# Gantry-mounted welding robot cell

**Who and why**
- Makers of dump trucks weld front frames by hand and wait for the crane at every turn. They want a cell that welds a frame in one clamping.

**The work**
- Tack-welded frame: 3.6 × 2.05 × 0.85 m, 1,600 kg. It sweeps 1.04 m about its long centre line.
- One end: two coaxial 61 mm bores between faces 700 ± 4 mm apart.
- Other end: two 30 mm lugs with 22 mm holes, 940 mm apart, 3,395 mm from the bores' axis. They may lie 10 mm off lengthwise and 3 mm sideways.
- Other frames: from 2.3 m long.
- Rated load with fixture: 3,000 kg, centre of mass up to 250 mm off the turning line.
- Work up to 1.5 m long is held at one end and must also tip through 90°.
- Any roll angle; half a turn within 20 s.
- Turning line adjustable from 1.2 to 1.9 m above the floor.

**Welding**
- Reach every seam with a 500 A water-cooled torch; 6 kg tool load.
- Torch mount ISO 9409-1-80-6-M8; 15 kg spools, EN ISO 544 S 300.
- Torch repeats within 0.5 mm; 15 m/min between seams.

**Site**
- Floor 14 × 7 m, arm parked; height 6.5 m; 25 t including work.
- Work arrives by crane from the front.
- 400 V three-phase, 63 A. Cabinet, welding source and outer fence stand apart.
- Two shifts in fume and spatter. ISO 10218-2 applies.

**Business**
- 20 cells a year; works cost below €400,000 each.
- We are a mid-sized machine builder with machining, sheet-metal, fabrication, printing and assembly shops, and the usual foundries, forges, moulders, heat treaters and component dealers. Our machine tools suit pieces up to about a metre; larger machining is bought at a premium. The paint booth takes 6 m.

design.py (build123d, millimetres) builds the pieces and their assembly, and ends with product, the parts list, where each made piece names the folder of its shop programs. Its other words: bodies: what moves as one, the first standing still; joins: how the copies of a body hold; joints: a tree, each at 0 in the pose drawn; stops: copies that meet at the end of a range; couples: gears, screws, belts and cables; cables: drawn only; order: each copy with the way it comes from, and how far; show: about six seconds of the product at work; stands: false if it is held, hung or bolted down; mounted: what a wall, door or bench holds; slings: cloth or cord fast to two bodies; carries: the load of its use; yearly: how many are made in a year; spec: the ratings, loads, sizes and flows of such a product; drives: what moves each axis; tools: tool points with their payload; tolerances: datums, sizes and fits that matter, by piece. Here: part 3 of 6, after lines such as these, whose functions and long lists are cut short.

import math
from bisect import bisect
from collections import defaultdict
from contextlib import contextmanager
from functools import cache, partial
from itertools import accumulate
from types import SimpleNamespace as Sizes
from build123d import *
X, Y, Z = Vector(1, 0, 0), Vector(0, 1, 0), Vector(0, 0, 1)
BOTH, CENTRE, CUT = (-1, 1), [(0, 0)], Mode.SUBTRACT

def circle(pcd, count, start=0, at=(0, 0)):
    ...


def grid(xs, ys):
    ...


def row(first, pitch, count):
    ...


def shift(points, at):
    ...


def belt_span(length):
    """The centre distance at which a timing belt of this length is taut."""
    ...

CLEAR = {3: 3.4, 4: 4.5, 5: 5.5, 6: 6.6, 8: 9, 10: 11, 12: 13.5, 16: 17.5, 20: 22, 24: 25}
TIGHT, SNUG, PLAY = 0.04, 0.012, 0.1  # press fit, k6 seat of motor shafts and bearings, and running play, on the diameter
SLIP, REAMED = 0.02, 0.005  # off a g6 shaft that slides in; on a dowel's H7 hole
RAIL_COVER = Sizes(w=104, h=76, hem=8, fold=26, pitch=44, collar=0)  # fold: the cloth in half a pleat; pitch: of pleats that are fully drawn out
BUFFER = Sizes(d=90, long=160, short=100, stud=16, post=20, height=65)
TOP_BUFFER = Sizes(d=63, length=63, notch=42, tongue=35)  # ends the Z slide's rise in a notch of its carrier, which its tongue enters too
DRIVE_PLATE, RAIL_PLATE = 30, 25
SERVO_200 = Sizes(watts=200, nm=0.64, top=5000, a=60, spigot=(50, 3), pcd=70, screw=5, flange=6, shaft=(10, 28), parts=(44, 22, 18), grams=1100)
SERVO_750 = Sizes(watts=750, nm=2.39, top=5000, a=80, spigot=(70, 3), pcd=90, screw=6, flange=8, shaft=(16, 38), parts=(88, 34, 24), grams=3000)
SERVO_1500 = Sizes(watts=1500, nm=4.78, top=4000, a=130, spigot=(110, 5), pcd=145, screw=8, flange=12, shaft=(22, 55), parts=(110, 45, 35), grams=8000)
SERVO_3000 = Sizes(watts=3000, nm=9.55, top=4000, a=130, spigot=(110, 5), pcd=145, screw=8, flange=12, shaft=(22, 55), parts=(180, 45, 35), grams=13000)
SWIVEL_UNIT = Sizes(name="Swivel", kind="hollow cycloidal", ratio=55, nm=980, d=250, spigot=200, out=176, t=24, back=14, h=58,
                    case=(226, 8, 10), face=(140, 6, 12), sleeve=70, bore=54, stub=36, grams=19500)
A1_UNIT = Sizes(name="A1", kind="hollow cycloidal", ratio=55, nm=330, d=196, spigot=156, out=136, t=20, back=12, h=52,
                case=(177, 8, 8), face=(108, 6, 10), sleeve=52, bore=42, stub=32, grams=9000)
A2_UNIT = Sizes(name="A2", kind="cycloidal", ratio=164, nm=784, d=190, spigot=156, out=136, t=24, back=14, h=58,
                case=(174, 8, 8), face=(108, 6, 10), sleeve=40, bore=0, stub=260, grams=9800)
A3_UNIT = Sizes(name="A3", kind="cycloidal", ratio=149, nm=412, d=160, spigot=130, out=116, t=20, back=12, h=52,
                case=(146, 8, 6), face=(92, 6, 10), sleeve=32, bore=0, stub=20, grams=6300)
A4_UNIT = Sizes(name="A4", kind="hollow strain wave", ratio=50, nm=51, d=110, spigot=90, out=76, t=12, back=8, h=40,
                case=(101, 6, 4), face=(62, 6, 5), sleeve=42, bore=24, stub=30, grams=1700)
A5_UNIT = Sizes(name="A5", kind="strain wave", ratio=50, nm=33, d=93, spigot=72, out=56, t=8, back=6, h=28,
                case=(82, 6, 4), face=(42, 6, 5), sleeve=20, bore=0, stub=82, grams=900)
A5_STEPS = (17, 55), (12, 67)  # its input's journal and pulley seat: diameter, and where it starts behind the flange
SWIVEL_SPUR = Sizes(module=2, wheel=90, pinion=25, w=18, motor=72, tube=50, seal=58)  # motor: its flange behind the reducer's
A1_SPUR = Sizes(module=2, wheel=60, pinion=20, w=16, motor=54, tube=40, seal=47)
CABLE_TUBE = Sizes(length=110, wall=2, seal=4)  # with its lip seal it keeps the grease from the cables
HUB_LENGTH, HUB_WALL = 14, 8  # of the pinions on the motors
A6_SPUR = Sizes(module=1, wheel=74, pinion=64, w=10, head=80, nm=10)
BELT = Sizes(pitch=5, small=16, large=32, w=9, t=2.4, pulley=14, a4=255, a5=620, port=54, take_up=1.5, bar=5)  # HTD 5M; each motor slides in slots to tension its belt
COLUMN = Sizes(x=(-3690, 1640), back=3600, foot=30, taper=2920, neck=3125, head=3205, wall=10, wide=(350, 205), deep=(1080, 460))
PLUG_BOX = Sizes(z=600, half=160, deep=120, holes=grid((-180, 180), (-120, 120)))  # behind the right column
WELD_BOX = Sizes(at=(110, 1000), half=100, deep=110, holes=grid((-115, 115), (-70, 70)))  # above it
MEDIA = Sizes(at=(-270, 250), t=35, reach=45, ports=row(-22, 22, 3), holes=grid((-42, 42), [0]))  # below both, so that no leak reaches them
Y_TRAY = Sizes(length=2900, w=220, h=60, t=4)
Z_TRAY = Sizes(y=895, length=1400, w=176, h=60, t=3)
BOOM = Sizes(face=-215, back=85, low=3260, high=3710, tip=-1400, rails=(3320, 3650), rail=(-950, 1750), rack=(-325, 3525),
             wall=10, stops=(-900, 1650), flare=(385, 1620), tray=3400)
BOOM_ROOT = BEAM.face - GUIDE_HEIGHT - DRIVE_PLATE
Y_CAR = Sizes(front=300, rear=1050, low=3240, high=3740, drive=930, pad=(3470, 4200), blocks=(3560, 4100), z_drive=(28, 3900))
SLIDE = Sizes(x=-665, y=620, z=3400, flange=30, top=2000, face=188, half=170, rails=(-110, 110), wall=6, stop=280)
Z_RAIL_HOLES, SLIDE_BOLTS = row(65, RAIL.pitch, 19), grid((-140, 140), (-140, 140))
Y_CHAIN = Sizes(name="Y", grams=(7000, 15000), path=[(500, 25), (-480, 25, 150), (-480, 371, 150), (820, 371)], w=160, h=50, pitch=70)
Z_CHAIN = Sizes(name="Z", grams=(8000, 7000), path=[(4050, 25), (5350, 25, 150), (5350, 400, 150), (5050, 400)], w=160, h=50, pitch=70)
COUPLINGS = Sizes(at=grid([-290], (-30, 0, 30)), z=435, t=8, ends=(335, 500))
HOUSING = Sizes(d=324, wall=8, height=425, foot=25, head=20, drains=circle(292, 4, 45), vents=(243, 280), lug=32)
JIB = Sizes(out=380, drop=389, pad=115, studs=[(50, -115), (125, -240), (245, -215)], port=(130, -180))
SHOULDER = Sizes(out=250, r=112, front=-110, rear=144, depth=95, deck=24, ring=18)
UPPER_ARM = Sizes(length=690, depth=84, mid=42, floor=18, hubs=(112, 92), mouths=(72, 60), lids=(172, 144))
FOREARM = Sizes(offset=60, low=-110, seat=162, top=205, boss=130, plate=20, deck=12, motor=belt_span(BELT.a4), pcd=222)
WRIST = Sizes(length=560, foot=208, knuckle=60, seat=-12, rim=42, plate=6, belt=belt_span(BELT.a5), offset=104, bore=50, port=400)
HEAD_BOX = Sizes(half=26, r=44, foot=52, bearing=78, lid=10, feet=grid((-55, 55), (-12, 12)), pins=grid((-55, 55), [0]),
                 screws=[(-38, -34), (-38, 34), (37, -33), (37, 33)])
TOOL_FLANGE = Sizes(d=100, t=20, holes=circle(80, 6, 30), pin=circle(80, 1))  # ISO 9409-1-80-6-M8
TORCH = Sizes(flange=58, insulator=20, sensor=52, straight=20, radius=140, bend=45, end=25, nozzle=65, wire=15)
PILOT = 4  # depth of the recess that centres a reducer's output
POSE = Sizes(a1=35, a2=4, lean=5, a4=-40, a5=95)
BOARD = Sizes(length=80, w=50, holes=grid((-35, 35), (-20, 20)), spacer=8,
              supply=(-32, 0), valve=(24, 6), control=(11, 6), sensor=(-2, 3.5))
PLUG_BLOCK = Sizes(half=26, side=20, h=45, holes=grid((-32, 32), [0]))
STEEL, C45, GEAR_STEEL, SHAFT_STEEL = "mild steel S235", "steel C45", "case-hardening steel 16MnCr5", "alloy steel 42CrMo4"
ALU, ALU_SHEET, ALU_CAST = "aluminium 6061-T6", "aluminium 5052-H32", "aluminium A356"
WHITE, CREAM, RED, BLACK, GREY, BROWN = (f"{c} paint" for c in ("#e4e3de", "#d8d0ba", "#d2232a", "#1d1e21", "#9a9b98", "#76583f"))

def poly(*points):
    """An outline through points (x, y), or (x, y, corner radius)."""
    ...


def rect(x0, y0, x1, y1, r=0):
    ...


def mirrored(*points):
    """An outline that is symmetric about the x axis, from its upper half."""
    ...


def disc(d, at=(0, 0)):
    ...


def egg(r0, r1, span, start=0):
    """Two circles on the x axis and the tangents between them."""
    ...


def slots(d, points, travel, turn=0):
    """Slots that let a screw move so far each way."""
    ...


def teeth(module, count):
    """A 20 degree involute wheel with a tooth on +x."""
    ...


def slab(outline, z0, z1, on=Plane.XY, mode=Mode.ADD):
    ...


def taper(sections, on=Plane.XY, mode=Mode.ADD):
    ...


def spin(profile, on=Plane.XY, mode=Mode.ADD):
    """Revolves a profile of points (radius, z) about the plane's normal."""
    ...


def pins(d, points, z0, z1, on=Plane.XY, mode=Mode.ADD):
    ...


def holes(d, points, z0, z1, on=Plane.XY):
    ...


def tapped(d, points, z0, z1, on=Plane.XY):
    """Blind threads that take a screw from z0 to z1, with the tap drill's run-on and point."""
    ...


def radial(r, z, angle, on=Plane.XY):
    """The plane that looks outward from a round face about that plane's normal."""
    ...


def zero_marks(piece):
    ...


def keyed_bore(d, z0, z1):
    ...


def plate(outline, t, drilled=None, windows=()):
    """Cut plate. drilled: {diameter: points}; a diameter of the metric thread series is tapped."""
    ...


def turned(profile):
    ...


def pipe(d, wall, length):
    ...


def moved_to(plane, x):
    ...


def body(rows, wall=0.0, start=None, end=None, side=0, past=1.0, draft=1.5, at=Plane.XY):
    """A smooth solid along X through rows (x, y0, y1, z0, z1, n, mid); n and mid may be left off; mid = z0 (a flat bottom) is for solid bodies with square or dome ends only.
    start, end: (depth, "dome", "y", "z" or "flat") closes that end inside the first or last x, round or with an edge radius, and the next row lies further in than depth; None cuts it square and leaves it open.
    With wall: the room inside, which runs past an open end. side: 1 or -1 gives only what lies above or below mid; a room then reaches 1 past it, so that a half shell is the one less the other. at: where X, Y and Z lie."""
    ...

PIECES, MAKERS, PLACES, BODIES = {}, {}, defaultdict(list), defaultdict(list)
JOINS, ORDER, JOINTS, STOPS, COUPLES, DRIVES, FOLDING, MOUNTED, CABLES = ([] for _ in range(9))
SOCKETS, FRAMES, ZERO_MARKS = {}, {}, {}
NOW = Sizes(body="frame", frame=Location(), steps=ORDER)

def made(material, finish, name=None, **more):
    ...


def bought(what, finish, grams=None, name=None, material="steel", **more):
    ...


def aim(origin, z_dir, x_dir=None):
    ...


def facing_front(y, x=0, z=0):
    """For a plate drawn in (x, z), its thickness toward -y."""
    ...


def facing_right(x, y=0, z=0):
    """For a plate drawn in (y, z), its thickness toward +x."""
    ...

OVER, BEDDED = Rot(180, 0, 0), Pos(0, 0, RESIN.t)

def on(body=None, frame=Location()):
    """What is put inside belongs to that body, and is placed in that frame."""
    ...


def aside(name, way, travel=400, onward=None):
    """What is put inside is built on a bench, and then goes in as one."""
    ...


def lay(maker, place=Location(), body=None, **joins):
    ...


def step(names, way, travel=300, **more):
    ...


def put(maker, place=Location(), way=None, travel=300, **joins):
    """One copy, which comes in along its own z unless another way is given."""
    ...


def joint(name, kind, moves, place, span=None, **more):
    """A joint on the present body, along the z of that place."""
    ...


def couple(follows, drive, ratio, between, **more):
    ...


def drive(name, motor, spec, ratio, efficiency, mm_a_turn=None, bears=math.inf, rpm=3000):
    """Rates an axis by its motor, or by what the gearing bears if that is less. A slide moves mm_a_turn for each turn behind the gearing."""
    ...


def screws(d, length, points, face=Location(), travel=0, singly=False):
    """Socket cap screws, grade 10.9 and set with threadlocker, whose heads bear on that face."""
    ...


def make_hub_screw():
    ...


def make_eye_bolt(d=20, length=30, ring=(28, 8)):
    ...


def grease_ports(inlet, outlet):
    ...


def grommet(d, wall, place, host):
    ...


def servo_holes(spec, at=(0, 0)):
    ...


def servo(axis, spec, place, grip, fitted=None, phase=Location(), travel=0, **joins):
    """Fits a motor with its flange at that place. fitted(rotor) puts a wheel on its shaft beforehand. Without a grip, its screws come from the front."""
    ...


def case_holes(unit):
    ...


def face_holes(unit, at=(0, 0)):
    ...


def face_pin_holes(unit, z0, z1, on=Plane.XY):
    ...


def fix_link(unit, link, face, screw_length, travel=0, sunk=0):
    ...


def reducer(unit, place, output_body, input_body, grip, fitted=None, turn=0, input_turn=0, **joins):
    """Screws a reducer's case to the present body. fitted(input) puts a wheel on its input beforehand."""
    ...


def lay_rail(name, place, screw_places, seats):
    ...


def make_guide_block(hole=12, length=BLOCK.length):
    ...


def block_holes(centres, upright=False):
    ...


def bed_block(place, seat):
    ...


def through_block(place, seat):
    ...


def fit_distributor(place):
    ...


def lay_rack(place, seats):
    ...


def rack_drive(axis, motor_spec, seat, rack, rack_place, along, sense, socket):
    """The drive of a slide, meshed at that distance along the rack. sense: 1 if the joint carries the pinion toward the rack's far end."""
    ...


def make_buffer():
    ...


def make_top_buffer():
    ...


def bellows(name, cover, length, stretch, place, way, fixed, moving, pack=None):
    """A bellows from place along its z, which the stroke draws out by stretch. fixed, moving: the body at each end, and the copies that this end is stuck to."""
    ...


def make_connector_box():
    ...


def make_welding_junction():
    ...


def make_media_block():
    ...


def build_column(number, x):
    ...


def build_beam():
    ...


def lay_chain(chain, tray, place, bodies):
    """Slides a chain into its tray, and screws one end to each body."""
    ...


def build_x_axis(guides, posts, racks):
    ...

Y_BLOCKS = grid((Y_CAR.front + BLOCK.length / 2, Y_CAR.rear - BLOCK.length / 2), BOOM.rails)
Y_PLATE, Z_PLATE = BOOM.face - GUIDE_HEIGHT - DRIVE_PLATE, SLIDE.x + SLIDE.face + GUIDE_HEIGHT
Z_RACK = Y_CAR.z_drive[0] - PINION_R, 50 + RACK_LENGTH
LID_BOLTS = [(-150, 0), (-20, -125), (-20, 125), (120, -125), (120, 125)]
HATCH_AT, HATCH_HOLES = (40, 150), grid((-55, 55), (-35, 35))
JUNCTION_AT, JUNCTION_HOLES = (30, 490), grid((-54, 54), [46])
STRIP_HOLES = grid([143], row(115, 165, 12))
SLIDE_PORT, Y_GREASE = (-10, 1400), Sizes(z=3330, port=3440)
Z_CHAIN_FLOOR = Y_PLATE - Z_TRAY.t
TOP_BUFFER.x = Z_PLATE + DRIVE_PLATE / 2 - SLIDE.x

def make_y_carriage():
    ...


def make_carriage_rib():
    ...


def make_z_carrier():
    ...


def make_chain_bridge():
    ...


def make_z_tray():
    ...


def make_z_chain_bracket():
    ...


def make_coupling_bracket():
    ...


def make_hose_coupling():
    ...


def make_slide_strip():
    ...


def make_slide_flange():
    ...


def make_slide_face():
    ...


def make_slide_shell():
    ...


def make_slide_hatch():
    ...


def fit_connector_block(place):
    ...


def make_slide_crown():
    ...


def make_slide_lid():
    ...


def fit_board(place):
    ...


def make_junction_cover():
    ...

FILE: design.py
def build_y_and_z_axes(x_carriage, ends, stops, y_rack):
    y_span = BOOM.stops[0] - Y_CAR.front, BOOM.stops[1] - Y_CAR.rear
    z_span = Y_CAR.pad[1] - (SLIDE.z + SLIDE.top - BUFFER.long), Y_CAR.pad[0] - SLIDE.z - SLIDE.flange
    with on("x carriage"):
        joint("y", "slide", "y carriage", aim((BOOM.face, SLIDE.y, sum(BOOM.rails) / 2), Y), y_span)
    with on("y carriage"):
        joint("z", "slide", "z slide", Pos(SLIDE.x + SLIDE.face, SLIDE.y, sum(Y_CAR.blocks) / 2), z_span)
        for y, z in Y_BLOCKS[::-1]:
            block = lay(make_guide_block, aim((BOOM.face, y, z), -X, Y) * BEDDED)
            NOW.steps.append({"put": [block], "path": [[0, BOOM.rail[0] - 250 - y, 0], [-200, 0, 0]]})
        with aside("cross carriage", -X):
            carriage = put(make_y_carriage, facing_right(Y_PLATE, SLIDE.y, Y_CAR.low))
            ribs = [put(make_carriage_rib, facing_front(SLIDE.y + y + 10, Z_PLATE + DRIVE_PLATE, Y_CAR.pad[0]), -X, weld=carriage) for y in (-143, 143)]
            carrier = put(make_z_carrier, facing_right(Z_PLATE, SLIDE.y, Y_CAR.pad[0]), -X, weld=ribs)
            bridge = put(make_chain_bridge, Pos(Y_PLATE, 780, Y_CAR.high), weld=carriage)
            put(make_z_tray, aim((Y_PLATE, Z_TRAY.y - Z_TRAY.w / 2, Y_CAR.high + 10), Z, Y), weld=bridge)
            for y, z in Y_BLOCKS:
                bed_block(aim((BOOM.face, y, z), -X, Y), carriage)
            fit_distributor(aim((Y_PLATE, SLIDE.y, Y_GREASE.z), -X, Y))
        screws(12, 50, [(y, -z) for y, z in block_holes(Y_BLOCKS)], aim((Y_PLATE, 0, 0), -X, Y))
        rack_drive("y", SERVO_1500, carriage, *y_rack, Y_CAR.drive - BOOM.rack[0], 1, 90)
        for y, z in grid(SLIDE.rails, Y_CAR.blocks):
            through_block(aim((SLIDE.x + SLIDE.face, SLIDE.y + y, z), X, Z), carrier)
    with on("z slide", Pos(SLIDE.x, SLIDE.y, SLIDE.z)) as FRAMES["z slide"]:
        with aside("vertical slide", -Z, SLIDE.top + 200):
            flange = put(make_slide_flange)
            face = put(make_slide_face, facing_right(SLIDE.face - RAIL_PLATE), weld=flange)
            shell = put(make_slide_shell, way=-X, weld=[flange, face])
            put(make_slide_crown, Pos(0, 0, SLIDE.top - 15), weld=[face, shell])
            put(make_z_chain_bracket, facing_right(Z_CHAIN_FLOOR - Z_CHAIN.path[-1][1] + Z_CHAIN.h / 2 - SLIDE.x), Y, weld=shell)
            put(make_coupling_bracket, Pos(0, 0, COUPLINGS.z), -X, weld=shell)
            step([lay(make_hose_coupling, Pos(x, y, COUPLINGS.z + COUPLINGS.t)) for x, y in COUPLINGS.at], Z, 130)
            grommet(70, SLIDE.wall, facing_front(SLIDE.half - SLIDE.wall, *SLIDE_PORT) * OVER, shell)
            put(make_slide_strip, facing_front(-SLIDE.half), travel=40)
            screws(5, 10, STRIP_HOLES, facing_front(-SLIDE.half - 2))
            for y in SLIDE.rails:
                lay_rail("Z rail", aim((SLIDE.face, y, 0), X, Z), Z_RAIL_HOLES, face)
            rack_place = aim((SLIDE.face, *Z_RACK), X, -Z)
            rack = lay_rack(rack_place, face)
            top_buffer = put(make_top_buffer, Pos(TOP_BUFFER.x, 0, SLIDE.flange), travel=40)
        put(make_slide_lid, Pos(0, 0, SLIDE.top))
        screws(12, 45, LID_BOLTS, Pos(0, 0, SLIDE.top + BUFFER.post))
        STOPS.append({"joint": "z", "at": z_span[0], "between": [put(make_buffer, Pos(SLIDE.stop, 0, SLIDE.top) * OVER, travel=40), carrier]})
        STOPS.append({"joint": "z", "at": z_span[1], "between": [top_buffer, carrier]})
        with aside("hatch", -Y, 80):
            put(make_slide_hatch, facing_front(-SLIDE.half, *HATCH_AT))
            fit_connector_block(facing_front(-SLIDE.half, *HATCH_AT) * OVER)
        screws(5, 10, HATCH_HOLES, facing_front(-SLIDE.half - 4, *HATCH_AT))
        fit_board(facing_front(-SLIDE.half, JUNCTION_AT[0], JUNCTION_AT[1] + 10))
        put(make_junction_cover, facing_front(-SLIDE.half, *JUNCTION_AT))
        screws(4, 16, JUNCTION_HOLES, facing_front(-SLIDE.half - 10, *JUNCTION_AT))
    with on("y carriage"):
        rack_drive("z", SERVO_3000, carrier, rack, FRAMES["z slide"] * rack_place, SLIDE.z + Z_RACK[1] - Y_CAR.z_drive[1], 1, 180)
    with on("x carriage"):
        for end, place in zip(y_span, stops):
            STOPS.append({"joint": "y", "at": end, "between": [carriage, put(make_buffer, place * Pos(0, BUFFER.height, BUFFER.post), travel=40)]})
        for z, (end, place) in ends.items():
            bellows("Front boom bellows", RAIL_COVER, Y_CAR.front - BOOM.tip - 10, y_span[1], place, -X, ("x carriage", end), ("y carriage", carriage))
            bellows("Rear boom bellows", RAIL_COVER, BOOM_ROOT - Y_CAR.rear, -y_span[0], aim((BOOM.face, BOOM_ROOT, z), -Y, Z), -X,
                    ("x carriage", x_carriage), ("y carriage", carriage))
    lay_chain(Y_CHAIN, Y_TRAY, facing_right(BOOM.back + 40, z=BOOM.tray + Y_TRAY.t), ("x carriage", "y carriage"))
    lay_chain(Z_CHAIN, Z_TRAY, aim((Z_CHAIN_FLOOR, Z_TRAY.y + Z_CHAIN.w / 2, 0), -Y, Z), ("y carriage", "z slide"))


BODIES["frame"] = []
for number, x in enumerate(COLUMN.x, 1):
    build_column(number, x)
for maker, (x, z), points, t, length in ((make_connector_box, (0, PLUG_BOX.z), PLUG_BOX.holes, 4, 16), (make_welding_junction, WELD_BOX.at, WELD_BOX.holes, 4, 16),
                                         (make_media_block, MEDIA.at, MEDIA.holes, MEDIA.t, 45)):
    with on(frame=aim((COLUMN.x[1] + x, COLUMN.back, z), Y, -X)):
        put(maker)
        screws(8, length, points, Pos(0, 0, t))
build_y_and_z_axes(*build_x_axis(*build_beam()))


# ---------------------------------------------------------------- Swivel base and jib
# Each casting is its skin less its room (the core) less its seats. A seat is (plane, diameter, floor, mouth) and is milled from the mouth.

def spur_distance(spur):
    return spur.module * (spur.wheel + spur.pinion) / 2


def rim_height(unit):
    return unit.h - PILOT - 3


def reducer_seats(plane, unit, spur):
    rim, pad = rim_height(unit), moved_to(plane, -spur_distance(spur))
    return [(plane, unit.d + 4, 0, rim), (plane, unit.spigot, -unit.back - 1, 0), (plane, spur.module * spur.wheel + 10, -unit.stub - 3, -unit.back - 1),
            (plane, spur.tube, -unit.stub - 27, -unit.stub - 3), (pad, spur.spigot, 6 - spur.motor, -spur.motor),
            (pad, spur.module * spur.pinion + 10, -unit.back - 1, 6 - spur.motor)]


def machined(skin, room, seats):
    add(skin)
    add(room, mode=CUT)
    for plane, d, floor, mouth in seats:
        holes(d, CENTRE, floor, mouth, plane)


SWIVEL_SPUR.spigot, A1_SPUR.spigot = SERVO_1500.spigot[0], SERVO_750.spigot[0]
A1_SEAT = Plane((JIB.out, 0, -JIB.drop), -X, -Z)
JIB_SEATS = reducer_seats(Plane.XY, SWIVEL_UNIT, SWIVEL_SPUR) + reducer_seats(A1_SEAT, A1_UNIT, A1_SPUR)
JIB_ROWS = [(25, -38, 100, -62, 62, 3, 0), (62, -38, 130, -78, 78, 3, 0), (120, -32, 190, -88, 88, 3, 0), (180, -5, 255, -90, 90, 3, 0),
            (250, 65, 335, -88, 88, 3, 0), (305, 155, 396, -81, 81, 3, 0), (338, 235, 412, -72, 72, 3, 0), (372, 300, 412, -52, 52, 3, 0)]
DOWNWARD = Plane((0, 0, 0), -Z, -Y)
JIB_PORTS = [[radial(r, z, angle, plane) for angle in (90, 270)] for plane, r, z in ((Plane.XY, 140, -20), (A1_SEAT, 110, -18))]  # grease in and out
ZERO_MARKS["Housing foot"] = [radial(HOUSING.d / 2, HOUSING.foot - 8, 90)]
ZERO_MARKS["Jib"] = [radial(140, 40, 270), radial(110, 35, 0, A1_SEAT)]


def tooling_holes(unit):
    """The jib is screwed to the table through these. The reducer's flange covers them"""
    return circle(unit.case[0], 2, 78) + circle(unit.case[0], 2, 102)


def motor_pad(half, x):
    return mirrored((x - half - 3, 0), (x - half, half, 10), (x + half, half, 10), (x + half + 2, 0))


@cache
def jib_skin(stock=0):
    with BuildPart() as p:
        add(body(JIB_ROWS, at=DOWNWARD))
        spin([(0, -66), (94, -62, 20), (114, -43), (140, -34, 25), (140, rim_height(SWIVEL_UNIT) + stock), (0, rim_height(SWIVEL_UNIT) + 2 * stock)])
        spin([(0, -50), (86, -46, 15), (110, -30, 20), (110, rim_height(A1_UNIT) + stock), (0, rim_height(A1_UNIT) + 2 * stock)], A1_SEAT)
        for plane, spur, half, inward in ((Plane.XY, SWIVEL_SPUR, 66, 66), (A1_SEAT, A1_SPUR, 41, 26)):
            x, face = -spur_distance(spur), -spur.motor
            slab(motor_pad(half, x), face - stock, face + 42, plane)
            taper([(face + 42, motor_pad(half, x)), (face + 42 + inward, motor_pad(half, x + inward))], plane)
            if stock:
                taper([(face - 1.7 * stock, scale(motor_pad(half, x), (1, 0.02, 1), mode=Mode.PRIVATE)), (face - stock, motor_pad(half, x))], plane)
        for x, z in JIB.studs:
            spin([(0, 40), (23, 40), (18, JIB.pad), (0, JIB.pad)], Plane((x, 0, z), X, -Y))
    return p.part


@cache
def jib_room():
    return body(JIB_ROWS[1:-1], 8, past=0, at=DOWNWARD)


@made(ALU_CAST, WHITE)
def make_jib():
    with BuildPart() as p:
        machined(jib_skin(), jib_room(), JIB_SEATS)
        for plane, unit, spur, motor in ((Plane.XY, SWIVEL_UNIT, SWIVEL_SPUR, SERVO_1500), (A1_SEAT, A1_UNIT, A1_SPUR, SERVO_750)):
            tapped(unit.case[2], case_holes(unit), 0, -16, plane)
            holes(CLEAR[6], tooling_holes(unit), -55, 0, plane)
            tapped(motor.screw, servo_holes(motor, (-spur_distance(spur), 0)), -spur.motor, 1.6 * motor.screw - spur.motor, plane)
        tapped(10, JIB.studs, JIB.pad, JIB.pad - 17, Plane.XZ)
        holes(32, [JIB.port], -100, -70, Plane.XZ)
        for port in sum(JIB_PORTS, []):
            spin([(0, -47), (2.5, -47), (2.5, -9), (3, -9), (3, 0), (0, 0)], port, CUT)
        zero_marks("Jib")
    return p.part


@made(STEEL, WHITE)
def make_housing_foot():
    with BuildPart() as p:
        pins(HOUSING.d, CENTRE, 0, HOUSING.foot)
        holes(SWIVEL_UNIT.out, CENTRE, HOUSING.foot - PILOT, HOUSING.foot)
        holes(70, CENTRE, 0, HOUSING.foot)
        holes(CLEAR[6], HOUSING.drains, 0, HOUSING.foot)
        holes(CLEAR[12], face_holes(SWIVEL_UNIT), 0, HOUSING.foot)
        face_pin_holes(SWIVEL_UNIT, 0, HOUSING.foot)
        zero_marks("Housing foot")
    return p.part


@made(STEEL, WHITE)
def make_housing_tube():
    with BuildPart() as p:
        add(pipe(HOUSING.d, HOUSING.wall, HOUSING.height - HOUSING.foot - HOUSING.head))
        for angle in HOUSING.vents:
            holes(CLEAR[8], CENTRE, -2 * HOUSING.wall, 0, radial(HOUSING.d / 2, 195, angle))
    return p.part


@made(STEEL, WHITE)
def make_housing_flange():
    return plate(rect(-170, -170, 170, 170, 30), HOUSING.head, {CLEAR[16]: SLIDE_BOLTS, 240: CENTRE})


@made(STEEL, WHITE)
def make_lifting_lug():
    return plate(disc(45), HOUSING.lug, {20: CENTRE})


@made(C45, "steel")
def make_cable_tube(d=A1_SPUR.tube):
    r, bore, length = d / 2 + TIGHT, d / 2 - CABLE_TUBE.wall, CABLE_TUBE.length
    return turned([(bore + 0.5, 0), (r - 0.5, 0), (r, 2), (r, length - 2), (r - 0.5, length), (bore + 0.5, length), (bore, length - 1), (bore, 1)])


@made(C45, "steel")
def make_swivel_tube():
    return make_cable_tube(SWIVEL_SPUR.tube)


def make_tube_seal(spur):
    r, lip, w = spur.seal / 2 + PLAY, spur.tube / 2 - PLAY, CABLE_TUBE.seal
    return turned([(lip + 1, 0), (r, 0), (r, w), (r - 1, w), (r - 1, 1.2), (lip + 1.6, 1.2), (lip + 1, w - 0.5), (lip, w - 0.5)])


for unit, spur in ((SWIVEL_UNIT, SWIVEL_SPUR), (A1_UNIT, A1_SPUR)):
    bought(f"lip seal {spur.tube} x {spur.seal} x {CABLE_TUBE.seal}", "black rubber", 4, f"{unit.name} tube seal", "rubber NBR")(partial(make_tube_seal, spur))


def spur_joint(axis, unit, spur, tube_maker, motor_spec, place, output_body, grips, turn=0):
    """A hollow reducer, whose centre wheel is driven by a pinion on a motor beside the axis.
    The flanges of both close the grease room, and are set on an unbroken bead of anaerobic flange sealant inside their screws."""
    wheel, ratio = f"{axis} wheel", spur.wheel / spur.pinion
    joint(wheel, "hinge", wheel, place)
    put(tube_maker, place * Pos(0, 0, -unit.stub - 17), travel=200, press="Jib-1")

    def fit_wheel(sleeve):
        put(f"{unit.name} tube seal", Pos(0, 0, -unit.stub), -Z, 20, press=sleeve)
        return put(f"{unit.name} wheel", Pos(0, 0, 1 - unit.stub), -Z, 60, press=sleeve)

    parts = reducer(unit, place, output_body, wheel, grips[0], fit_wheel, turn)
    phase = Rot(0, 0, 180 / spur.pinion + 180)

    def fit_pinion(rotor):
        with on(frame=Pos(0, 0, spur.motor + 1 - unit.stub) * phase):
            pinion = put(f"{unit.name} pinion", travel=60, press=rotor)  # warmed to 100 C, so that no force reaches the motor's bearings
            put(make_hub_screw, facing_front(-(motor_spec.shaft[0] + SNUG) / 2 - HUB_WALL, z=-HUB_LENGTH / 2), travel=20)
        return pinion

    motor = servo(axis, motor_spec, place * Pos(-spur_distance(spur), 0, -spur.motor) * Rot(0, 0, 180), grips[1], fit_pinion, phase)
    couple(wheel, axis, unit.ratio, parts[:2], unit=True)
    couple(f"{axis} rotor", wheel, -ratio, (motor[-1], parts[-1]))
    drive(axis, motor, motor_spec, ratio * unit.ratio, 0.8, bears=unit.nm, rpm=motor_spec.top)


def build_jib():
    place = Pos(0, 0, PILOT - HOUSING.height - SWIVEL_UNIT.h)
    joint("swivel", "hinge", "jib", place, (-180, 180))
    with aside("swivel base", -Z):
        with on("jib", place) as FRAMES["jib"]:
            joint("a1", "hinge", "shoulder", A1_SEAT.location, (POSE.a1 - 175, POSE.a1 + 175))
            grommet(32, 9, aim((JIB.port[0], 81.5, JIB.port[1]), Y), put(make_jib))
            for ports in JIB_PORTS:
                grease_ports(*ports)
            spur_joint("swivel", SWIVEL_UNIT, SWIVEL_SPUR, make_swivel_tube, SERVO_1500, Location(), "z slide", (40, 25))
            spur_joint("a1", A1_UNIT, A1_SPUR, make_cable_tube, SERVO_750, A1_SEAT.location, "shoulder", (35, 16), -POSE.a1)
        with aside("swivel housing", Z):
            foot = put(make_housing_foot, Pos(0, 0, HOUSING.foot - HOUSING.height) * OVER)
            tube = put(make_housing_tube, Pos(0, 0, HOUSING.foot - HOUSING.height), weld=foot)
            put(make_housing_flange, Pos(0, 0, -HOUSING.head), weld=tube)
            with on(frame=radial(HOUSING.d / 2, -120, 270).location):
                put(make_lifting_lug, weld=tube)
                put(make_eye_bolt, Pos(0, 0, HOUSING.lug) * Rot(0, 0, 90), travel=60)
        fix_link(SWIVEL_UNIT, foot, Pos(0, 0, HOUSING.foot - HOUSING.height), 45, 500, sunk=7)
    screws(16, 45, SLIDE_BOLTS, Pos(0, 0, -HOUSING.head) * OVER)


# ---------------------------------------------------------------- Shoulder and upper arm

A2_SEAT = Plane((SHOULDER.out, 0, 0), X, Y)
SHOULDER_SEATS = [(Plane.XY, A1_UNIT.out, -PILOT, 0), (Plane.XY, 56, -SHOULDER.deck - 5, -PILOT), (Plane.XY, 140, -SHOULDER.deck, -SHOULDER.deck - 3),
                  (A2_SEAT, A2_UNIT.spigot, SHOULDER.rear - 29, SHOULDER.rear), (A2_SEAT, 150, SHOULDER.front + 19, SHOULDER.front)]
RING_HOLES, PAN_HOLES = circle(184, 6), circle(184, 4, 45)
ZERO_MARKS["Shoulder"] = [radial(109.5, -7, 180), radial(SHOULDER.r, SHOULDER.rear - 14, 90, A2_SEAT)]


@cache
def shoulder_skin():
    with BuildPart() as p:
        taper([(-SHOULDER.depth, egg(104, 84, 200)), (0, egg(110, 90, 200))])
        pins(2 * SHOULDER.r, CENTRE, SHOULDER.front, SHOULDER.rear, A2_SEAT)
    return p.part


@cache
def shoulder_room():
    with BuildPart() as p:
        taper([(12 - SHOULDER.depth, egg(97, 76, 200)), (-SHOULDER.deck - 2, egg(100, 79, 200))])
        pins(164, CENTRE, -SHOULDER.depth, 13 - SHOULDER.depth)
        spin([(0, SHOULDER.front + 18), (103, SHOULDER.front + 18, 5), (103, SHOULDER.rear - 28, 5), (0, SHOULDER.rear - 28)], A2_SEAT)
    return p.part


@made(ALU_CAST, RED)
def make_shoulder():
    with BuildPart() as p:
        machined(shoulder_skin(), shoulder_room(), SHOULDER_SEATS)
        holes(CLEAR[10], face_holes(A1_UNIT), -SHOULDER.deck, 0)
        holes(8, case_holes(A2_UNIT), SHOULDER.rear - 28, SHOULDER.rear, A2_SEAT)
        holes(8, RING_HOLES, SHOULDER.front, SHOULDER.front + 18, A2_SEAT)
        holes(5, PAN_HOLES, -SHOULDER.depth, 12 - SHOULDER.depth)
        face_pin_holes(A1_UNIT, -SHOULDER.deck, 0)
        zero_marks("Shoulder")
    return p.part


@made(ALU, CREAM)
def make_motor_ring():
    with BuildPart() as p:
        r, t = SERVO_1500.spigot[0] / 2, SHOULDER.ring
        spin([(r, -6), (74, -6), (74.95, -5), (74.95, 0), (SHOULDER.r, 0), (SHOULDER.r, t - 3), (SHOULDER.r - 3, t), (r + 1, t), (r, t - 1)])
        holes(CLEAR[8], RING_HOLES, 0, t)
        tapped(8, servo_holes(SERVO_1500), t, t - 13)
    return p.part


@made("PA12", "black plastic")
def make_cable_pan():
    with BuildPart() as p:
        spin([(0, 0), (103, 0), (102, 55, 11), (0, 55)])
        spin([(0, 0), (100, 0), (99, 52, 8), (0, 52)], mode=CUT)
        for k in range(len(PAN_HOLES)):
            slab(Rot(0, 0, 45 + 90 * k) * mirrored((83, 8, 6), (101, 8)), 0, 44)
        holes(CLEAR[5], PAN_HOLES, 0, 8)
        holes(10, PAN_HOLES, 8, 55)
        holes(26, [(0, 26)], -110, 110, Plane.XZ)
    return p.part


UPPER_ROWS = [(50, -92, 92, 5, 79, 3.5, 42), (160, -92, 92, 5, 79, 3.5, 42), (340, -83, 83, 7, 77, 3.2, 42),
              (530, -77, 77, 7, 77, 3.2, 42), (660, -76, 76, 6, 78, 3.5, 42)]
HUBS = [(Plane.XY, A2_UNIT), (moved_to(Plane.XY, UPPER_ARM.length), A3_UNIT)]
UPPER_SEATS = [seat for plane, unit in HUBS for seat in ((plane, unit.out, PILOT, 0), (plane, unit.face[0] + 22, UPPER_ARM.floor, UPPER_ARM.floor + 3))]
TOOLING_HOLES = grid((135, 575), (-25, 25))  # the casting is screwed to the table through these
ZERO_MARKS["Upper arm"] = [radial(r - 1.3, 14, 90, plane) for (plane, _), r in zip(HUBS, UPPER_ARM.hubs)]


def lid_holes(d):
    return circle(d - 13, 4, 45)


@cache
def upper_arm_skin(stock=0):
    with BuildPart() as p:
        add(body(UPPER_ROWS))
        for (plane, _), r, lid in zip(HUBS, UPPER_ARM.hubs, UPPER_ARM.lids):
            top = UPPER_ARM.depth
            spin([(0, 0), (r - 2, 0, 10), (r, UPPER_ARM.mid), (r - 2, top - 2, 12), (lid / 2 + 2, top - 2), (lid / 2 + 2 - (2 + stock) / 10, top + stock), (0, top + stock)], plane)
    return p.part


@cache
def upper_arm_room():
    with BuildPart() as p:
        add(body(UPPER_ROWS, 8))
        for (plane, _), r, mouth in zip(HUBS, UPPER_ARM.hubs, UPPER_ARM.mouths):
            floor, roof = UPPER_ARM.floor + 2, UPPER_ARM.depth - 16
            holes(2 * r - 24, CENTRE, 0, UPPER_ARM.depth, plane)
            spin([(0, floor), (r - 10, floor), (r - 9, UPPER_ARM.mid), (r - 10, roof), (mouth, roof), (mouth, UPPER_ARM.depth), (0, UPPER_ARM.depth)], plane)
    return p.part

@made(ALU_CAST, "#b3a288 paint")
def make_upper_arm():
    with BuildPart() as p:
        machined(upper_arm_skin(), upper_arm_room(), UPPER_SEATS)
        for (plane, unit), lid in zip(HUBS, UPPER_ARM.lids):
            holes(CLEAR[10], face_holes(unit), 0, UPPER_ARM.floor, plane)
            holes(5, lid_holes(lid), UPPER_ARM.depth - 16, UPPER_ARM.depth, plane)
            face_pin_holes(unit, 0, UPPER_ARM.floor, plane)
        holes(CLEAR[6], TOOLING_HOLES, 0, UPPER_ARM.depth)
        zero_marks("Upper arm")
    return p.part


def make_hub_lid(d):
    return plate(disc(d), 3, {CLEAR[5]: lid_holes(d), 26: CENTRE})


for name, d in zip(("Shoulder lid", "Elbow lid"), UPPER_ARM.lids):
    made(ALU_SHEET, CREAM, name)(partial(make_hub_lid, d))


def build_shoulder():
    fix_link(A1_UNIT, put(make_shoulder, way=-Z, travel=100), Pos(0, 0, -SHOULDER.deck) * OVER, 40, 140, sunk=6)
    seat, ring = A2_SEAT.offset(SHOULDER.rear).location, A2_SEAT.offset(SHOULDER.front).location * OVER
    joint("a2", "hinge", "upper arm", seat, (POSE.a2 - 85, POSE.a2 + 150))
    parts = reducer(A2_UNIT, seat, "upper arm", "a2 rotor", 45, turn=-POSE.a2, input_turn=-90)
    put(make_motor_ring, ring, travel=60)
    screws(8, 35, RING_HOLES, ring * Pos(0, 0, SHOULDER.ring))
    motor = servo("a2", SERVO_1500, ring * Pos(0, 0, SHOULDER.ring) * OVER * Rot(0, 0, -90), 25, press=parts[0])  # keyed; the input gear is warmed to fit
    couple("a2 rotor", "a2", A2_UNIT.ratio, parts[:2], unit=True)
    drive("a2", motor, SERVO_1500, A2_UNIT.ratio, 0.8, bears=A2_UNIT.nm, rpm=SERVO_1500.top)
    put(make_cable_pan, Pos(0, 0, -SHOULDER.depth) * OVER, travel=80)
    screws(5, 20, PAN_HOLES, Pos(0, 0, -SHOULDER.depth - 8) * OVER, 90)
    with on("upper arm", seat * Pos(0, 0, A2_UNIT.h - PILOT) * Rot(0, 0, -POSE.a2)) as FRAMES["upper arm"]:
        fix_link(A2_UNIT, put(make_upper_arm, travel=100), Pos(0, 0, UPPER_ARM.floor), 35, 130)


def close_upper_arm():
    fix_link(A3_UNIT, "Upper arm-1", Pos(UPPER_ARM.length, 0, UPPER_ARM.floor), 35, 130)
    for (plane, _), name, d in zip(HUBS, ("Shoulder lid", "Elbow lid"), UPPER_ARM.lids):
        with on(frame=plane.offset(UPPER_ARM.depth).location):
            lid = put(name, travel=50)
            screws(5, 16, lid_holes(d), Pos(0, 0, 3))
            grommet(26, 3, Location(), lid)


# ---------------------------------------------------------------- Forearm

A3_SEAT = Plane((-FOREARM.offset, 0, 0), X, Y)
FOREARM_SEATS = [(Plane.XY, A4_UNIT.d + 4, FOREARM.seat, FOREARM.top), (Plane.XY, A4_UNIT.spigot, FOREARM.seat - 13, FOREARM.seat),
                 (Plane.XY, 204, FOREARM.low + 17, FOREARM.low), (A3_SEAT, 124, FOREARM.boss - 23, FOREARM.boss)]
DECK_HOLES, CAP_HOLES, DECK_BOARD, DECK_PLUGS = circle(FOREARM.pcd, 6, 30), circle(180, 4, 45), (-62, 0), (0, -72)
FOREARM_PORT = 25, 75
FOREARM_PAD = Sizes(at=Plane((FOREARM_PORT[0], 107, FOREARM_PORT[1]), X, Y), t=17)  # flat lands for the grommet
GUARD_TUBE = Sizes(d=20, wall=1, low=FOREARM.low - FOREARM.deck - 3, top=WRIST.foot + 1, flange=5, holes=circle(54, 3, 60))
ZERO_MARKS["Elbow plate"] = [radial(A3_UNIT.d / 2 + 3, FOREARM.plate / 2, 90)]
ZERO_MARKS["Forearm"] = [radial(74, FOREARM.top - 4, 0)]


@cache
def forearm_skin(stock=0):
    with BuildPart() as p:
        low, top = FOREARM.low, FOREARM.top
        spin([(0, low), (124, low), (124, low + 10), (127, -10, 900), (120, 140, 80), (74, top - 8, 10), (74, top), (0, top)])
        spin([(0, -62), (86, -62, 40), (90, 0), (90 - (FOREARM.boss + stock) / 32, FOREARM.boss + stock), (0, FOREARM.boss + stock)], A3_SEAT)
        spin([(0, 0), (20, 0), (17, FOREARM_PAD.t), (0, FOREARM_PAD.t)], FOREARM_PAD.at)
    return p.part


@cache
def forearm_room():
    with BuildPart() as p:
        spin([(0, FOREARM.low + 16), (117, FOREARM.low + 16), (120, -10, 900), (113, 128, 25), (101, FOREARM.seat - 12), (0, FOREARM.seat - 12)])
        holes(172, CENTRE, FOREARM.boss - 22, 200, A3_SEAT)
        spin([(0, -54), (78, -54, 32), (82, 0), (79, FOREARM.boss - 22), (0, FOREARM.boss - 22)], A3_SEAT)
        spin([(0, 0), (17, 0), (20, FOREARM_PAD.t), (0, FOREARM_PAD.t)], FOREARM_PAD.at, CUT)
    return p.part


@made(ALU_CAST, CREAM)
def make_forearm():
    with BuildPart() as p:
        machined(forearm_skin(), forearm_room(), FOREARM_SEATS)
        holes(6, case_holes(A3_UNIT), FOREARM.boss - 22, FOREARM.boss, A3_SEAT)
        holes(4, case_holes(A4_UNIT), FOREARM.seat - 12, FOREARM.seat)
        holes(5, DECK_HOLES, FOREARM.low, FOREARM.low + 16)
        holes(25, CENTRE, 0, FOREARM_PAD.t, FOREARM_PAD.at)
        zero_marks("Forearm")
    return p.part


@made(ALU, "aluminium")
def make_elbow_plate():
    with BuildPart() as p:
        r, seat, t = A3_UNIT.d / 2 + 3, A3_UNIT.spigot / 2, FOREARM.plate
        spin([(35.5, -6), (61, -6), (61.95, -5), (61.95, 0), (r, 0), (r, t - 1), (r - 1, t), (seat + 0.5, t), (seat, t - 0.5), (seat, 7), (35, 7), (35, -5.5)])
        holes(CLEAR[6], case_holes(A3_UNIT), 0, t)
        holes(6, servo_holes(SERVO_750), -6, 7)
        zero_marks("Elbow plate")
    return p.part


def motor_slots(x):
    return slots(CLEAR[5], servo_holes(SERVO_200, (x, 0)), BELT.take_up)


@made(ALU, "aluminium")
def make_motor_deck():
    with BuildPart() as p:
        pins(238, CENTRE, 0, FOREARM.deck)
        holes(42, CENTRE, FOREARM.deck - 7, FOREARM.deck)
        drilled = {39: CENTRE, BELT.port: [(FOREARM.motor, 0)], 5: CAP_HOLES, CLEAR[5]: DECK_HOLES, 44: [(0, 72)],
                   4: shift(PLUG_BLOCK.holes, DECK_PLUGS) + GUARD_TUBE.holes, 3: shift([(y, x) for x, y in BOARD.holes], DECK_BOARD)}
        for d, points in drilled.items():
            holes(d, points, 0, FOREARM.deck)
        for slot in motor_slots(FOREARM.motor):
            slab(slot, 0, FOREARM.deck, mode=CUT)
    return p.part


@made(STEEL, "zinc steel")
def make_nut_bar():
    half = [(12, 29), (22, 19), (30, 19), (30, 28), (24, 34)]  # lies round two corners of the motor's body
    return plate(poly(*half, *[(-x, y) for x, y in half[::-1]]), BELT.bar, {5: servo_holes(SERVO_200)[:2]})


@made("stainless steel 304", "steel")
def make_guard_tube():
    return pipe(GUARD_TUBE.d, GUARD_TUBE.wall, GUARD_TUBE.top - GUARD_TUBE.low)  # stands still between the wrist's cables and the fast roll shaft


@made(ALU, "aluminium")
def make_guard_flange():
    with BuildPart() as p:
        r, t = (GUARD_TUBE.d + PLAY) / 2, GUARD_TUBE.flange
        spin([(10, -t), (31, -t), (32, 1 - t), (32, 0), (19.45, 0), (19.45, 3.5), (19, 4), (r + 0.5, 4), (r, 3.5), (r, -3), (8.5, -3), (8.5, 1.5 - t)])
        holes(CLEAR[4], GUARD_TUBE.holes, -t, 0)
    return p.part


@made("PA12", "#d2232a plastic")
def make_forearm_cap():
    with BuildPart() as p:
        spin([(0, 0), (127, 0), (129, 35, 150), (120, 102, 30), (0, 102)])
        spin([(0, 0), (121, 0), (126, 35, 100), (117, 99, 27), (0, 99)], mode=CUT)
        pins(16, CAP_HOLES, FOREARM.deck, 100)
        holes(CLEAR[5], CAP_HOLES, FOREARM.deck, 20)
        holes(10, CAP_HOLES, 20, 102)
    return p.part


ROLL_SHAFT = Sizes(low=FOREARM.low - 7, top=FOREARM.seat - A4_UNIT.stub + 20, d=32, journal=30, pulley=FOREARM.low + 3.5,
                   keys=(FOREARM.low + 10.5, FOREARM.seat - A4_UNIT.stub + 10))


def roll_shaft_profile():
    r, j, low, top = (ROLL_SHAFT.d + TIGHT) / 2, ROLL_SHAFT.journal / 2 + 0.005, ROLL_SHAFT.low, ROLL_SHAFT.top
    slip, collar = (ROLL_SHAFT.d - SLIP) / 2, ROLL_SHAFT.pulley + BELT.pulley  # the keyed top slides into the reducer by hand
    return [(11, low), (j - 0.5, low), (j, low + 0.5), (j, low + 7), (r, low + 7), (r, collar), (17.5, collar), (17.5, top - 24), (slip, top - 24), (slip, top - 2),
            (slip - 1, top), (11, top)]


@made(C45, "steel")
def make_roll_shaft():
    with BuildPart() as p:
        spin(roll_shaft_profile())
        for z in ROLL_SHAFT.keys:
            slab(egg(3, 3, 8, -4), 14, 20, Plane((0, 0, z), Z, X), CUT)
    return p.part


@bought("flat parallel key DIN 6885 6 x 14", "steel", 2)
def make_flat_key():
    return plate(egg(3, 3, 8, -4), 3.6)


def make_bearing_ring(bore, d, w, outer):
    middle, a, b, g = (bore + d) / 4, 0.3 * w, 0.7 * w, min(1, (d - bore) / 12)
    if outer:
        r, lip = (d + SNUG) / 2, middle + g
        return turned([(lip, 0), (r, 0), (r, w), (lip, w), (lip, b), (lip + g, b), (lip + g, a), (lip, a)])
    r, lip, tip = bore / 2, middle - g, middle + 2 * g - 0.03
    return turned([(r, 0), (lip, 0), (lip, a + 0.03), (tip, a + 0.03), (tip, b - 0.03), (lip, b - 0.03), (lip, w), (r, w)])


for number, sizes, grams in ((6803, (17, 26, 5), 8), (6806, (30, 42, 7), 26), (6812, (60, 78, 10), 105)):
    for ring in ("inner", "outer"):
        bought(f"thin-section ball bearing {number}-2RS", "steel", grams / 2, f"Bearing {number} {ring}")(partial(make_bearing_ring, *sizes, ring == "outer"))


def bearing(number, place, shaft_body, shaft, housing, way):
    step([lay(f"Bearing {number} inner", place, shaft_body, press=shaft), lay(f"Bearing {number} outer", place, press=housing)], way, 80)


def pulley_radius(count):
    return count * BELT.pitch / (2 * math.pi) - 0.57


def make_pulley(count, bore):
    with BuildPart() as p:
        r = pulley_radius(count)
        pins(2 * r, CENTRE, 0, BELT.pulley)
        holes(3.1, circle(2 * r - 1, count), 0, BELT.pulley)
        pins(2 * r + 5, CENTRE, 0, 1.5)
        keyed_bore(bore, 0, BELT.pulley)
    return p.part


def make_belt(span):
    large, small = pulley_radius(BELT.large), pulley_radius(BELT.small)
    return plate(egg(large + BELT.t, small + BELT.t, span), BELT.w, windows=[egg(large, small, span)])


for name, count, bore in (("Motor", BELT.small, SERVO_200.shaft[0]), ("A4", BELT.large, ROLL_SHAFT.d), ("A5", BELT.large, A5_STEPS[1][0])):
    bought(f"timing pulley HTD 5M, {count} teeth, one flange, keyed bore {bore} with set screw", "aluminium", 1.4 * count, f"{name} pulley", "aluminium")(partial(make_pulley, count, bore))
for name, length in (("A4", BELT.a4), ("A5", BELT.a5)):
    bought(f"timing belt HTD {length}-5M-{BELT.w}", "black rubber", length / 25, f"{name} belt", "rubber CR")(partial(make_belt, belt_span(length)))


@made(ALU, "aluminium")
def make_roll_hub():
    with BuildPart() as p:
        seat, spigot, guide = A4_UNIT.out / 2, 50 - SLIP / 2, GUARD_TUBE.d / 2 + 0.25
        spin([(seat + 0.5, 0), (55, 0), (56, 1), (56, 10), (spigot, 10), (spigot, 47), (49, 48), (38, 48), (38, 14), (10, 14), (8.5, 12.5), (8.5, 12),
              (guide, 12), (guide, PILOT + 1), (guide + 1, PILOT), (seat, PILOT), (seat, 0.5)])
        face_pin_holes(A4_UNIT, PILOT, 14)
        holes(8 + REAMED, [(0, 10 + COLLAR_PIN)], -60, 60, Plane.YZ)
        holes(CLEAR[5], face_holes(A4_UNIT), PILOT, 14)
        holes(6, [(0, 10 + x) for x in COLLAR_SCREWS], -60, 60, Plane.XZ)
    return p.part


def motor_pulley(axis, place, motor):
    """Its flange lies opposite the large pulley's, so that the belt is guided on both edges."""
    return put("Motor pulley", place * Pos(0, 0, BELT.pulley) * Rot(0, 0, 180) * OVER, Z, 40, body=f"{axis} rotor", press=motor[1])


def build_forearm():
    seat = A3_SEAT.offset(FOREARM.boss + FOREARM.plate).location
    with on("upper arm"):
        joint("a3", "hinge", "forearm", seat, (-85, 170))
    with aside("forearm casting", -Y, 100):
        grommet(25, FOREARM_PAD.t, FOREARM_PAD.at.location, put(make_forearm))
        with aside("elbow motor", Y, 200):
            put(make_elbow_plate, A3_SEAT.offset(FOREARM.boss).location)
            motor = servo("a3", SERVO_750, A3_SEAT.offset(FOREARM.boss - 6).location * Rot(0, 0, -90), 20, press="A3 reducer input-1")  # keyed; the input gear is warmed to fit
        parts = reducer(A3_UNIT, seat, "upper arm", "a3 rotor", 55, turn=-POSE.a2 - POSE.lean, input_turn=-90)
    couple("a3 rotor", "a3", -A3_UNIT.ratio, parts[:2], unit=True)
    drive("a3", motor, SERVO_750, A3_UNIT.ratio, 0.8, bears=A3_UNIT.nm, rpm=SERVO_750.top)

    joint("a4", "hinge", "wrist arm", Pos(0, 0, FOREARM.seat), (-150 - POSE.a4, 150 - POSE.a4))
    joint("a4 shaft", "hinge", "a4 shaft", Pos(0, 0, FOREARM.seat))
    parts = reducer(A4_UNIT, Pos(0, 0, FOREARM.seat), "wrist arm", "a4 shaft", 20, turn=POSE.a4)
    under = FOREARM.low - FOREARM.deck
    with aside("roll drive", -Z, 340):
        deck = put(make_motor_deck, Pos(0, 0, under))
        bearing(6806, Pos(0, 0, ROLL_SHAFT.low), "a4 shaft", "Roll shaft-1", deck, Z)
        with on("a4 shaft"), aside("roll shaft", Z, 60):
            shaft = put(make_roll_shaft)
            step([lay(make_flat_key, aim((14, 0, z), X, Z), press=shaft) for z in ROLL_SHAFT.keys], X, 20)
            pulley = put("A4 pulley", Pos(0, 0, ROLL_SHAFT.pulley), -Z, 40, press=shaft)
        with aside("cable guard", -Z, 400):
            put(make_guard_tube, Pos(0, 0, GUARD_TUBE.low), travel=20, glue=put(make_guard_flange, Pos(0, 0, under)))  # with retaining compound
        screws(4, 16, GUARD_TUBE.holes, Pos(0, 0, under - GUARD_TUBE.flange) * OVER)
        step([lay(make_nut_bar, Pos(FOREARM.motor, 0, FOREARM.low) * Rot(0, 0, turn)) for turn in (0, 180)], Z, 30)
        motor = servo("a4", SERVO_200, Pos(FOREARM.motor, 0, under) * Rot(0, 0, 180), 25)
        belt = put("A4 belt", Pos(0, 0, ROLL_SHAFT.pulley + 2.5), travel=300)
        small = motor_pulley("a4", Pos(FOREARM.motor, 0, ROLL_SHAFT.pulley), motor)
        fit_board(Pos(*DECK_BOARD, under) * OVER * Rot(0, 0, 90))
        fit_connector_block(Pos(*DECK_PLUGS, under) * OVER)
    screws(5, 25, DECK_HOLES, Pos(0, 0, under) * OVER)
    couple("a4 shaft", "a4", -A4_UNIT.ratio, parts[:2], unit=True)
    COUPLES.append({"follows": "a4 rotor", "drive": "a4 shaft", "between": [small, pulley], "belt": belt})
    drive("a4", motor, SERVO_200, A4_UNIT.ratio * BELT.large / BELT.small, 0.65, bears=A4_UNIT.nm, rpm=SERVO_200.top)
    put(make_forearm_cap, Pos(0, 0, FOREARM.low) * OVER, travel=140)
    screws(5, 20, CAP_HOLES, Pos(0, 0, FOREARM.low - 20) * OVER, 130)
    with on("wrist arm", Pos(0, 0, FOREARM.seat + A4_UNIT.h - PILOT) * Rot(0, 0, POSE.a4)):
        fix_link(A4_UNIT, put(make_roll_hub, travel=60), Pos(0, 0, 14), 20, 70)


# ---------------------------------------------------------------- Wrist and torch

COLLAR_SCREWS, COLLAR_SEAT, COLLAR_PIN = (12, 28), 60, 24
WRIST_ROWS = [(50, -61, 61, -61, 61, 2, 0), (130, -60, 60, -59, 56, 2.2, 0), (250, -57, 57, -57, 39, 2.6, 0), (340, -55, 55, -54, 37, 2.7, 0),
              (420, -54, 54, -43, 36, 2.8, 0), (495, -53, 53, -32, 35, 2.8, 0), (545, -53, 53, -27, 34, 2.8, 0)]
A5_SEAT, WRIST_MOTOR = Plane((WRIST.length, 0, WRIST.seat), X, -Z), WRIST.length - WRIST.belt
WRIST_SEATS = [(Plane.YZ, 100, 40, 0), (A5_SEAT, A5_UNIT.d + 3, 0, 20), (A5_SEAT, A5_UNIT.spigot, -13, 0),
               *[(Plane((x, 0, 0), X, Z * side), 11, COLLAR_SEAT, 73) for x in COLLAR_SCREWS for side in BOTH]]
BELT_SCREWS, PLATE_SCREWS = grid(row(290, 110, 3), (-42, 42)), grid((305, 495), (-42, 42))
ZERO_MARKS["Wrist arm"] = [radial(72, 6, 0, Plane.YZ), radial(WRIST.knuckle - 0.7, 10, 0, A5_SEAT)]
BELT_PLATE_SEATS = [(moved_to(Plane.XY, WRIST.length), d, floor, WRIST.plate) for d, floor in ((24.2, -0.5), (26, 1))]


def belt_case(inset):
    with BuildSketch() as s:
        add([rect(255 + inset, inset - 48, WRIST.length, 48 - inset, 25 - inset), disc(2 * (WRIST.knuckle - 2 - inset), (WRIST.length, 0))])
    return s.sketch


def belt_window():
    with BuildSketch() as s:
        add([rect(268, -35, WRIST.length, 35, 10), disc(92, (WRIST.length, 0))])
    return s.sketch


@cache
def wrist_arm_skin(stock=0):
    with BuildPart() as p:
        top, r = WRIST.rim + stock, WRIST.knuckle
        add(body(WRIST_ROWS))
        spin([(0, -2 * stock), (72, -stock), (72, 12), (55, 112), (0, 116)], Plane.YZ)
        spin([(0, -32), (r - 1, -32, 4), (r, 0), (r - top / 30, top), (0, top)], moved_to(Plane.XY, WRIST.length))
        taper([(z, rect(253 + z / 30, z / 30 - 50, WRIST.length + 20, 50 - z / 30, 25)) for z in (3, top)])
    return p.part


@cache
def wrist_arm_room():
    with BuildPart() as p:
        add(body(WRIST_ROWS[1:-1], 6))
        spin([(0, 39), (44, 39), (54, 52), (48, 135), (0, 135)], Plane.YZ)
        slab(belt_window(), WRIST.seat + 12, WRIST.rim)
        slab(rect(262, -43, WRIST.length - 25, 43, 15), WRIST.seat + 12, WRIST.rim - 13)
    return p.part


@made(ALU_CAST, "#a8969a paint")
def make_wrist_arm():
    with BuildPart() as p:
        machined(wrist_arm_skin(), wrist_arm_room(), WRIST_SEATS)
        holes(CLEAR[6], grid(COLLAR_SCREWS, [0]), -COLLAR_SEAT, COLLAR_SEAT)
        holes(4, case_holes(A5_UNIT), -12, 0, A5_SEAT)
        tapped(4, BELT_SCREWS + PLATE_SCREWS, WRIST.rim, WRIST.rim - 8)
        holes(8 + REAMED, [(COLLAR_PIN, 0)], -75, 75, Plane.XZ)
        zero_marks("Wrist arm")
        holes(17, [(WRIST.port, 0)], -60, -25)
    return p.part


@made(ALU_SHEET, "aluminium")
def make_belt_plate():
    with BuildPart() as p:
        add(plate(belt_case(0), WRIST.plate, {CLEAR[4]: BELT_SCREWS + PLATE_SCREWS, BELT.port: [(WRIST_MOTOR, 0)]}, motor_slots(WRIST_MOTOR)))
        for plane, d, floor, mouth in BELT_PLATE_SEATS:  # the bearing beside the pulley keeps the belt's pull off the reducer
            holes(d, CENTRE, floor, mouth, plane)
    return p.part


@made("PA12", "#3a3a40 plastic")
def make_belt_cover():
    with BuildPart() as p:
        slab(belt_case(0), 0, 28)
        fillet(p.edges().group_by(Axis.Z)[-1], 12)
        slab(belt_case(3), 0, 18, mode=CUT)
        slab(belt_case(9), 18, 25, mode=CUT)
        pins(11.5, BELT_SCREWS, 0, 18)
        holes(CLEAR[4], BELT_SCREWS, 0, 7)
        holes(8, BELT_SCREWS, 7, 28)
        holes(8, PLATE_SCREWS, 0, 5)
    return p.part


BEND_FLANGE = WRIST.offset + WRIST.seat - HEAD_BOX.foot - A5_UNIT.h + PILOT
A6_MOTOR = spur_distance(A6_SPUR), 0
ZERO_MARKS["Bend flange"] = [radial(WRIST.knuckle + 2, BEND_FLANGE / 2, 0)]
ZERO_MARKS["Head lid"] = [radial(HEAD_BOX.r, 4, 90)]
ZERO_MARKS["Torch flange"] = [radial(TOOL_FLANGE.d / 2, 8, 270)]


@made(ALU, BLACK)
def make_bend_flange():
    with BuildPart() as p:
        r, seat, t = WRIST.knuckle + 2, A5_UNIT.out / 2, BEND_FLANGE
        spin([(seat + 0.5, 0), (r - 1, 0), (r, 1), (r, t - 1), (r - 1, t), (27, t), (27, t - 6), (10, t - 6), (10, PILOT), (seat, PILOT), (seat, 0.5)])
        holes(CLEAR[5], face_holes(A5_UNIT), PILOT, t - 6)
        holes(4, [(z, y) for y, z in HEAD_BOX.feet], 0, t)
        holes(5 + REAMED, [(z, y) for y, z in HEAD_BOX.pins], 0, t)
        face_pin_holes(A5_UNIT, PILOT, t - 6)
        zero_marks("Bend flange")
    return p.part


def head_outline(feet):
    with BuildSketch() as s:
        r, x = HEAD_BOX.r, -HEAD_BOX.foot
        add(egg(r, 39, A6_MOTOR[0]))
        add(mirrored((x, 61), (x + 8, 61), (x + 8, r, 6.5), (0, r)) if feet else mirrored((x, r, 5), (0, r)))
    return s.sketch


HEAD_SEATS = [(Plane.XY, HEAD_BOX.bearing, 4 - HEAD_BOX.half, HEAD_BOX.half), (Plane.XY, 73, -HEAD_BOX.half - 1, 4 - HEAD_BOX.half),
              *[(moved_to(Plane.XY, A6_MOTOR[0]), *sizes) for sizes in ((70, 5, HEAD_BOX.half), (28, -2, 5), (56, -1, -HEAD_BOX.half))]]
HEAD_LID_SEATS = [(Plane.XY, HEAD_BOX.bearing, 4, HEAD_BOX.lid), (Plane.XY, 73, -1, 4)]
GEARHEAD_HOLES = circle(40, 4)


@made(ALU, BLACK)
def make_wrist_head():
    with BuildPart() as p:
        slab(head_outline(True), -HEAD_BOX.half, HEAD_BOX.half)
        for plane, d, floor, mouth in HEAD_SEATS:
            holes(d, CENTRE, floor, mouth, plane)
        holes(CLEAR[3], shift(GEARHEAD_HOLES, A6_MOTOR), -1, 5)
        tapped(4, HEAD_BOX.screws, HEAD_BOX.half, HEAD_BOX.half - 10)
        holes(CLEAR[4], HEAD_BOX.feet, -HEAD_BOX.foot, 8 - HEAD_BOX.foot, Plane.YZ)
        holes(5 + REAMED, HEAD_BOX.pins, -HEAD_BOX.foot, 8 - HEAD_BOX.foot, Plane.YZ)
    return p.part


@made(ALU, BLACK)
def make_head_lid():
    with BuildPart() as p:
        slab(head_outline(False), 0, HEAD_BOX.lid)
        for plane, d, floor, mouth in HEAD_LID_SEATS:
            holes(d, CENTRE, floor, mouth, plane)
        holes(CLEAR[4], HEAD_BOX.screws, 0, HEAD_BOX.lid)
        zero_marks("Head lid")
    return p.part


HOLLOW_SHAFT = [(WRIST.bore / 2, -30), (29.5, -30), (30.005, -29), (30.005, -12), (32.5, -12), (32.5, 22), (30.005, 22), (30.005, 51), (29.5, 52), (WRIST.bore / 2, 52)]
A6_TEETH, TORCH_HOLES, TORCH_PIN = (10, 10 + A6_SPUR.w), circle(72, 2, 60) + circle(72, 2, 120), circle(72, 1, 180)
FLANGE_PINS = Sizes(z=8, angles=(60, 240))  # cross pins clock the flange on its shaft


def flange_pin_holes(z):
    holes(5 + REAMED, CENTRE, -TOOL_FLANGE.d, TOOL_FLANGE.d, radial(0, z + FLANGE_PINS.z, FLANGE_PINS.angles[0]))


@made(SHAFT_STEEL, "steel")
def make_hollow_shaft():
    with BuildPart() as p:
        slab(teeth(A6_SPUR.module, A6_SPUR.wheel), *A6_TEETH)
        holes(WRIST.bore, CENTRE, *A6_TEETH)
        spin(HOLLOW_SHAFT)
        flange_pin_holes(TORCH.flange - TOOL_FLANGE.t)
    return p.part
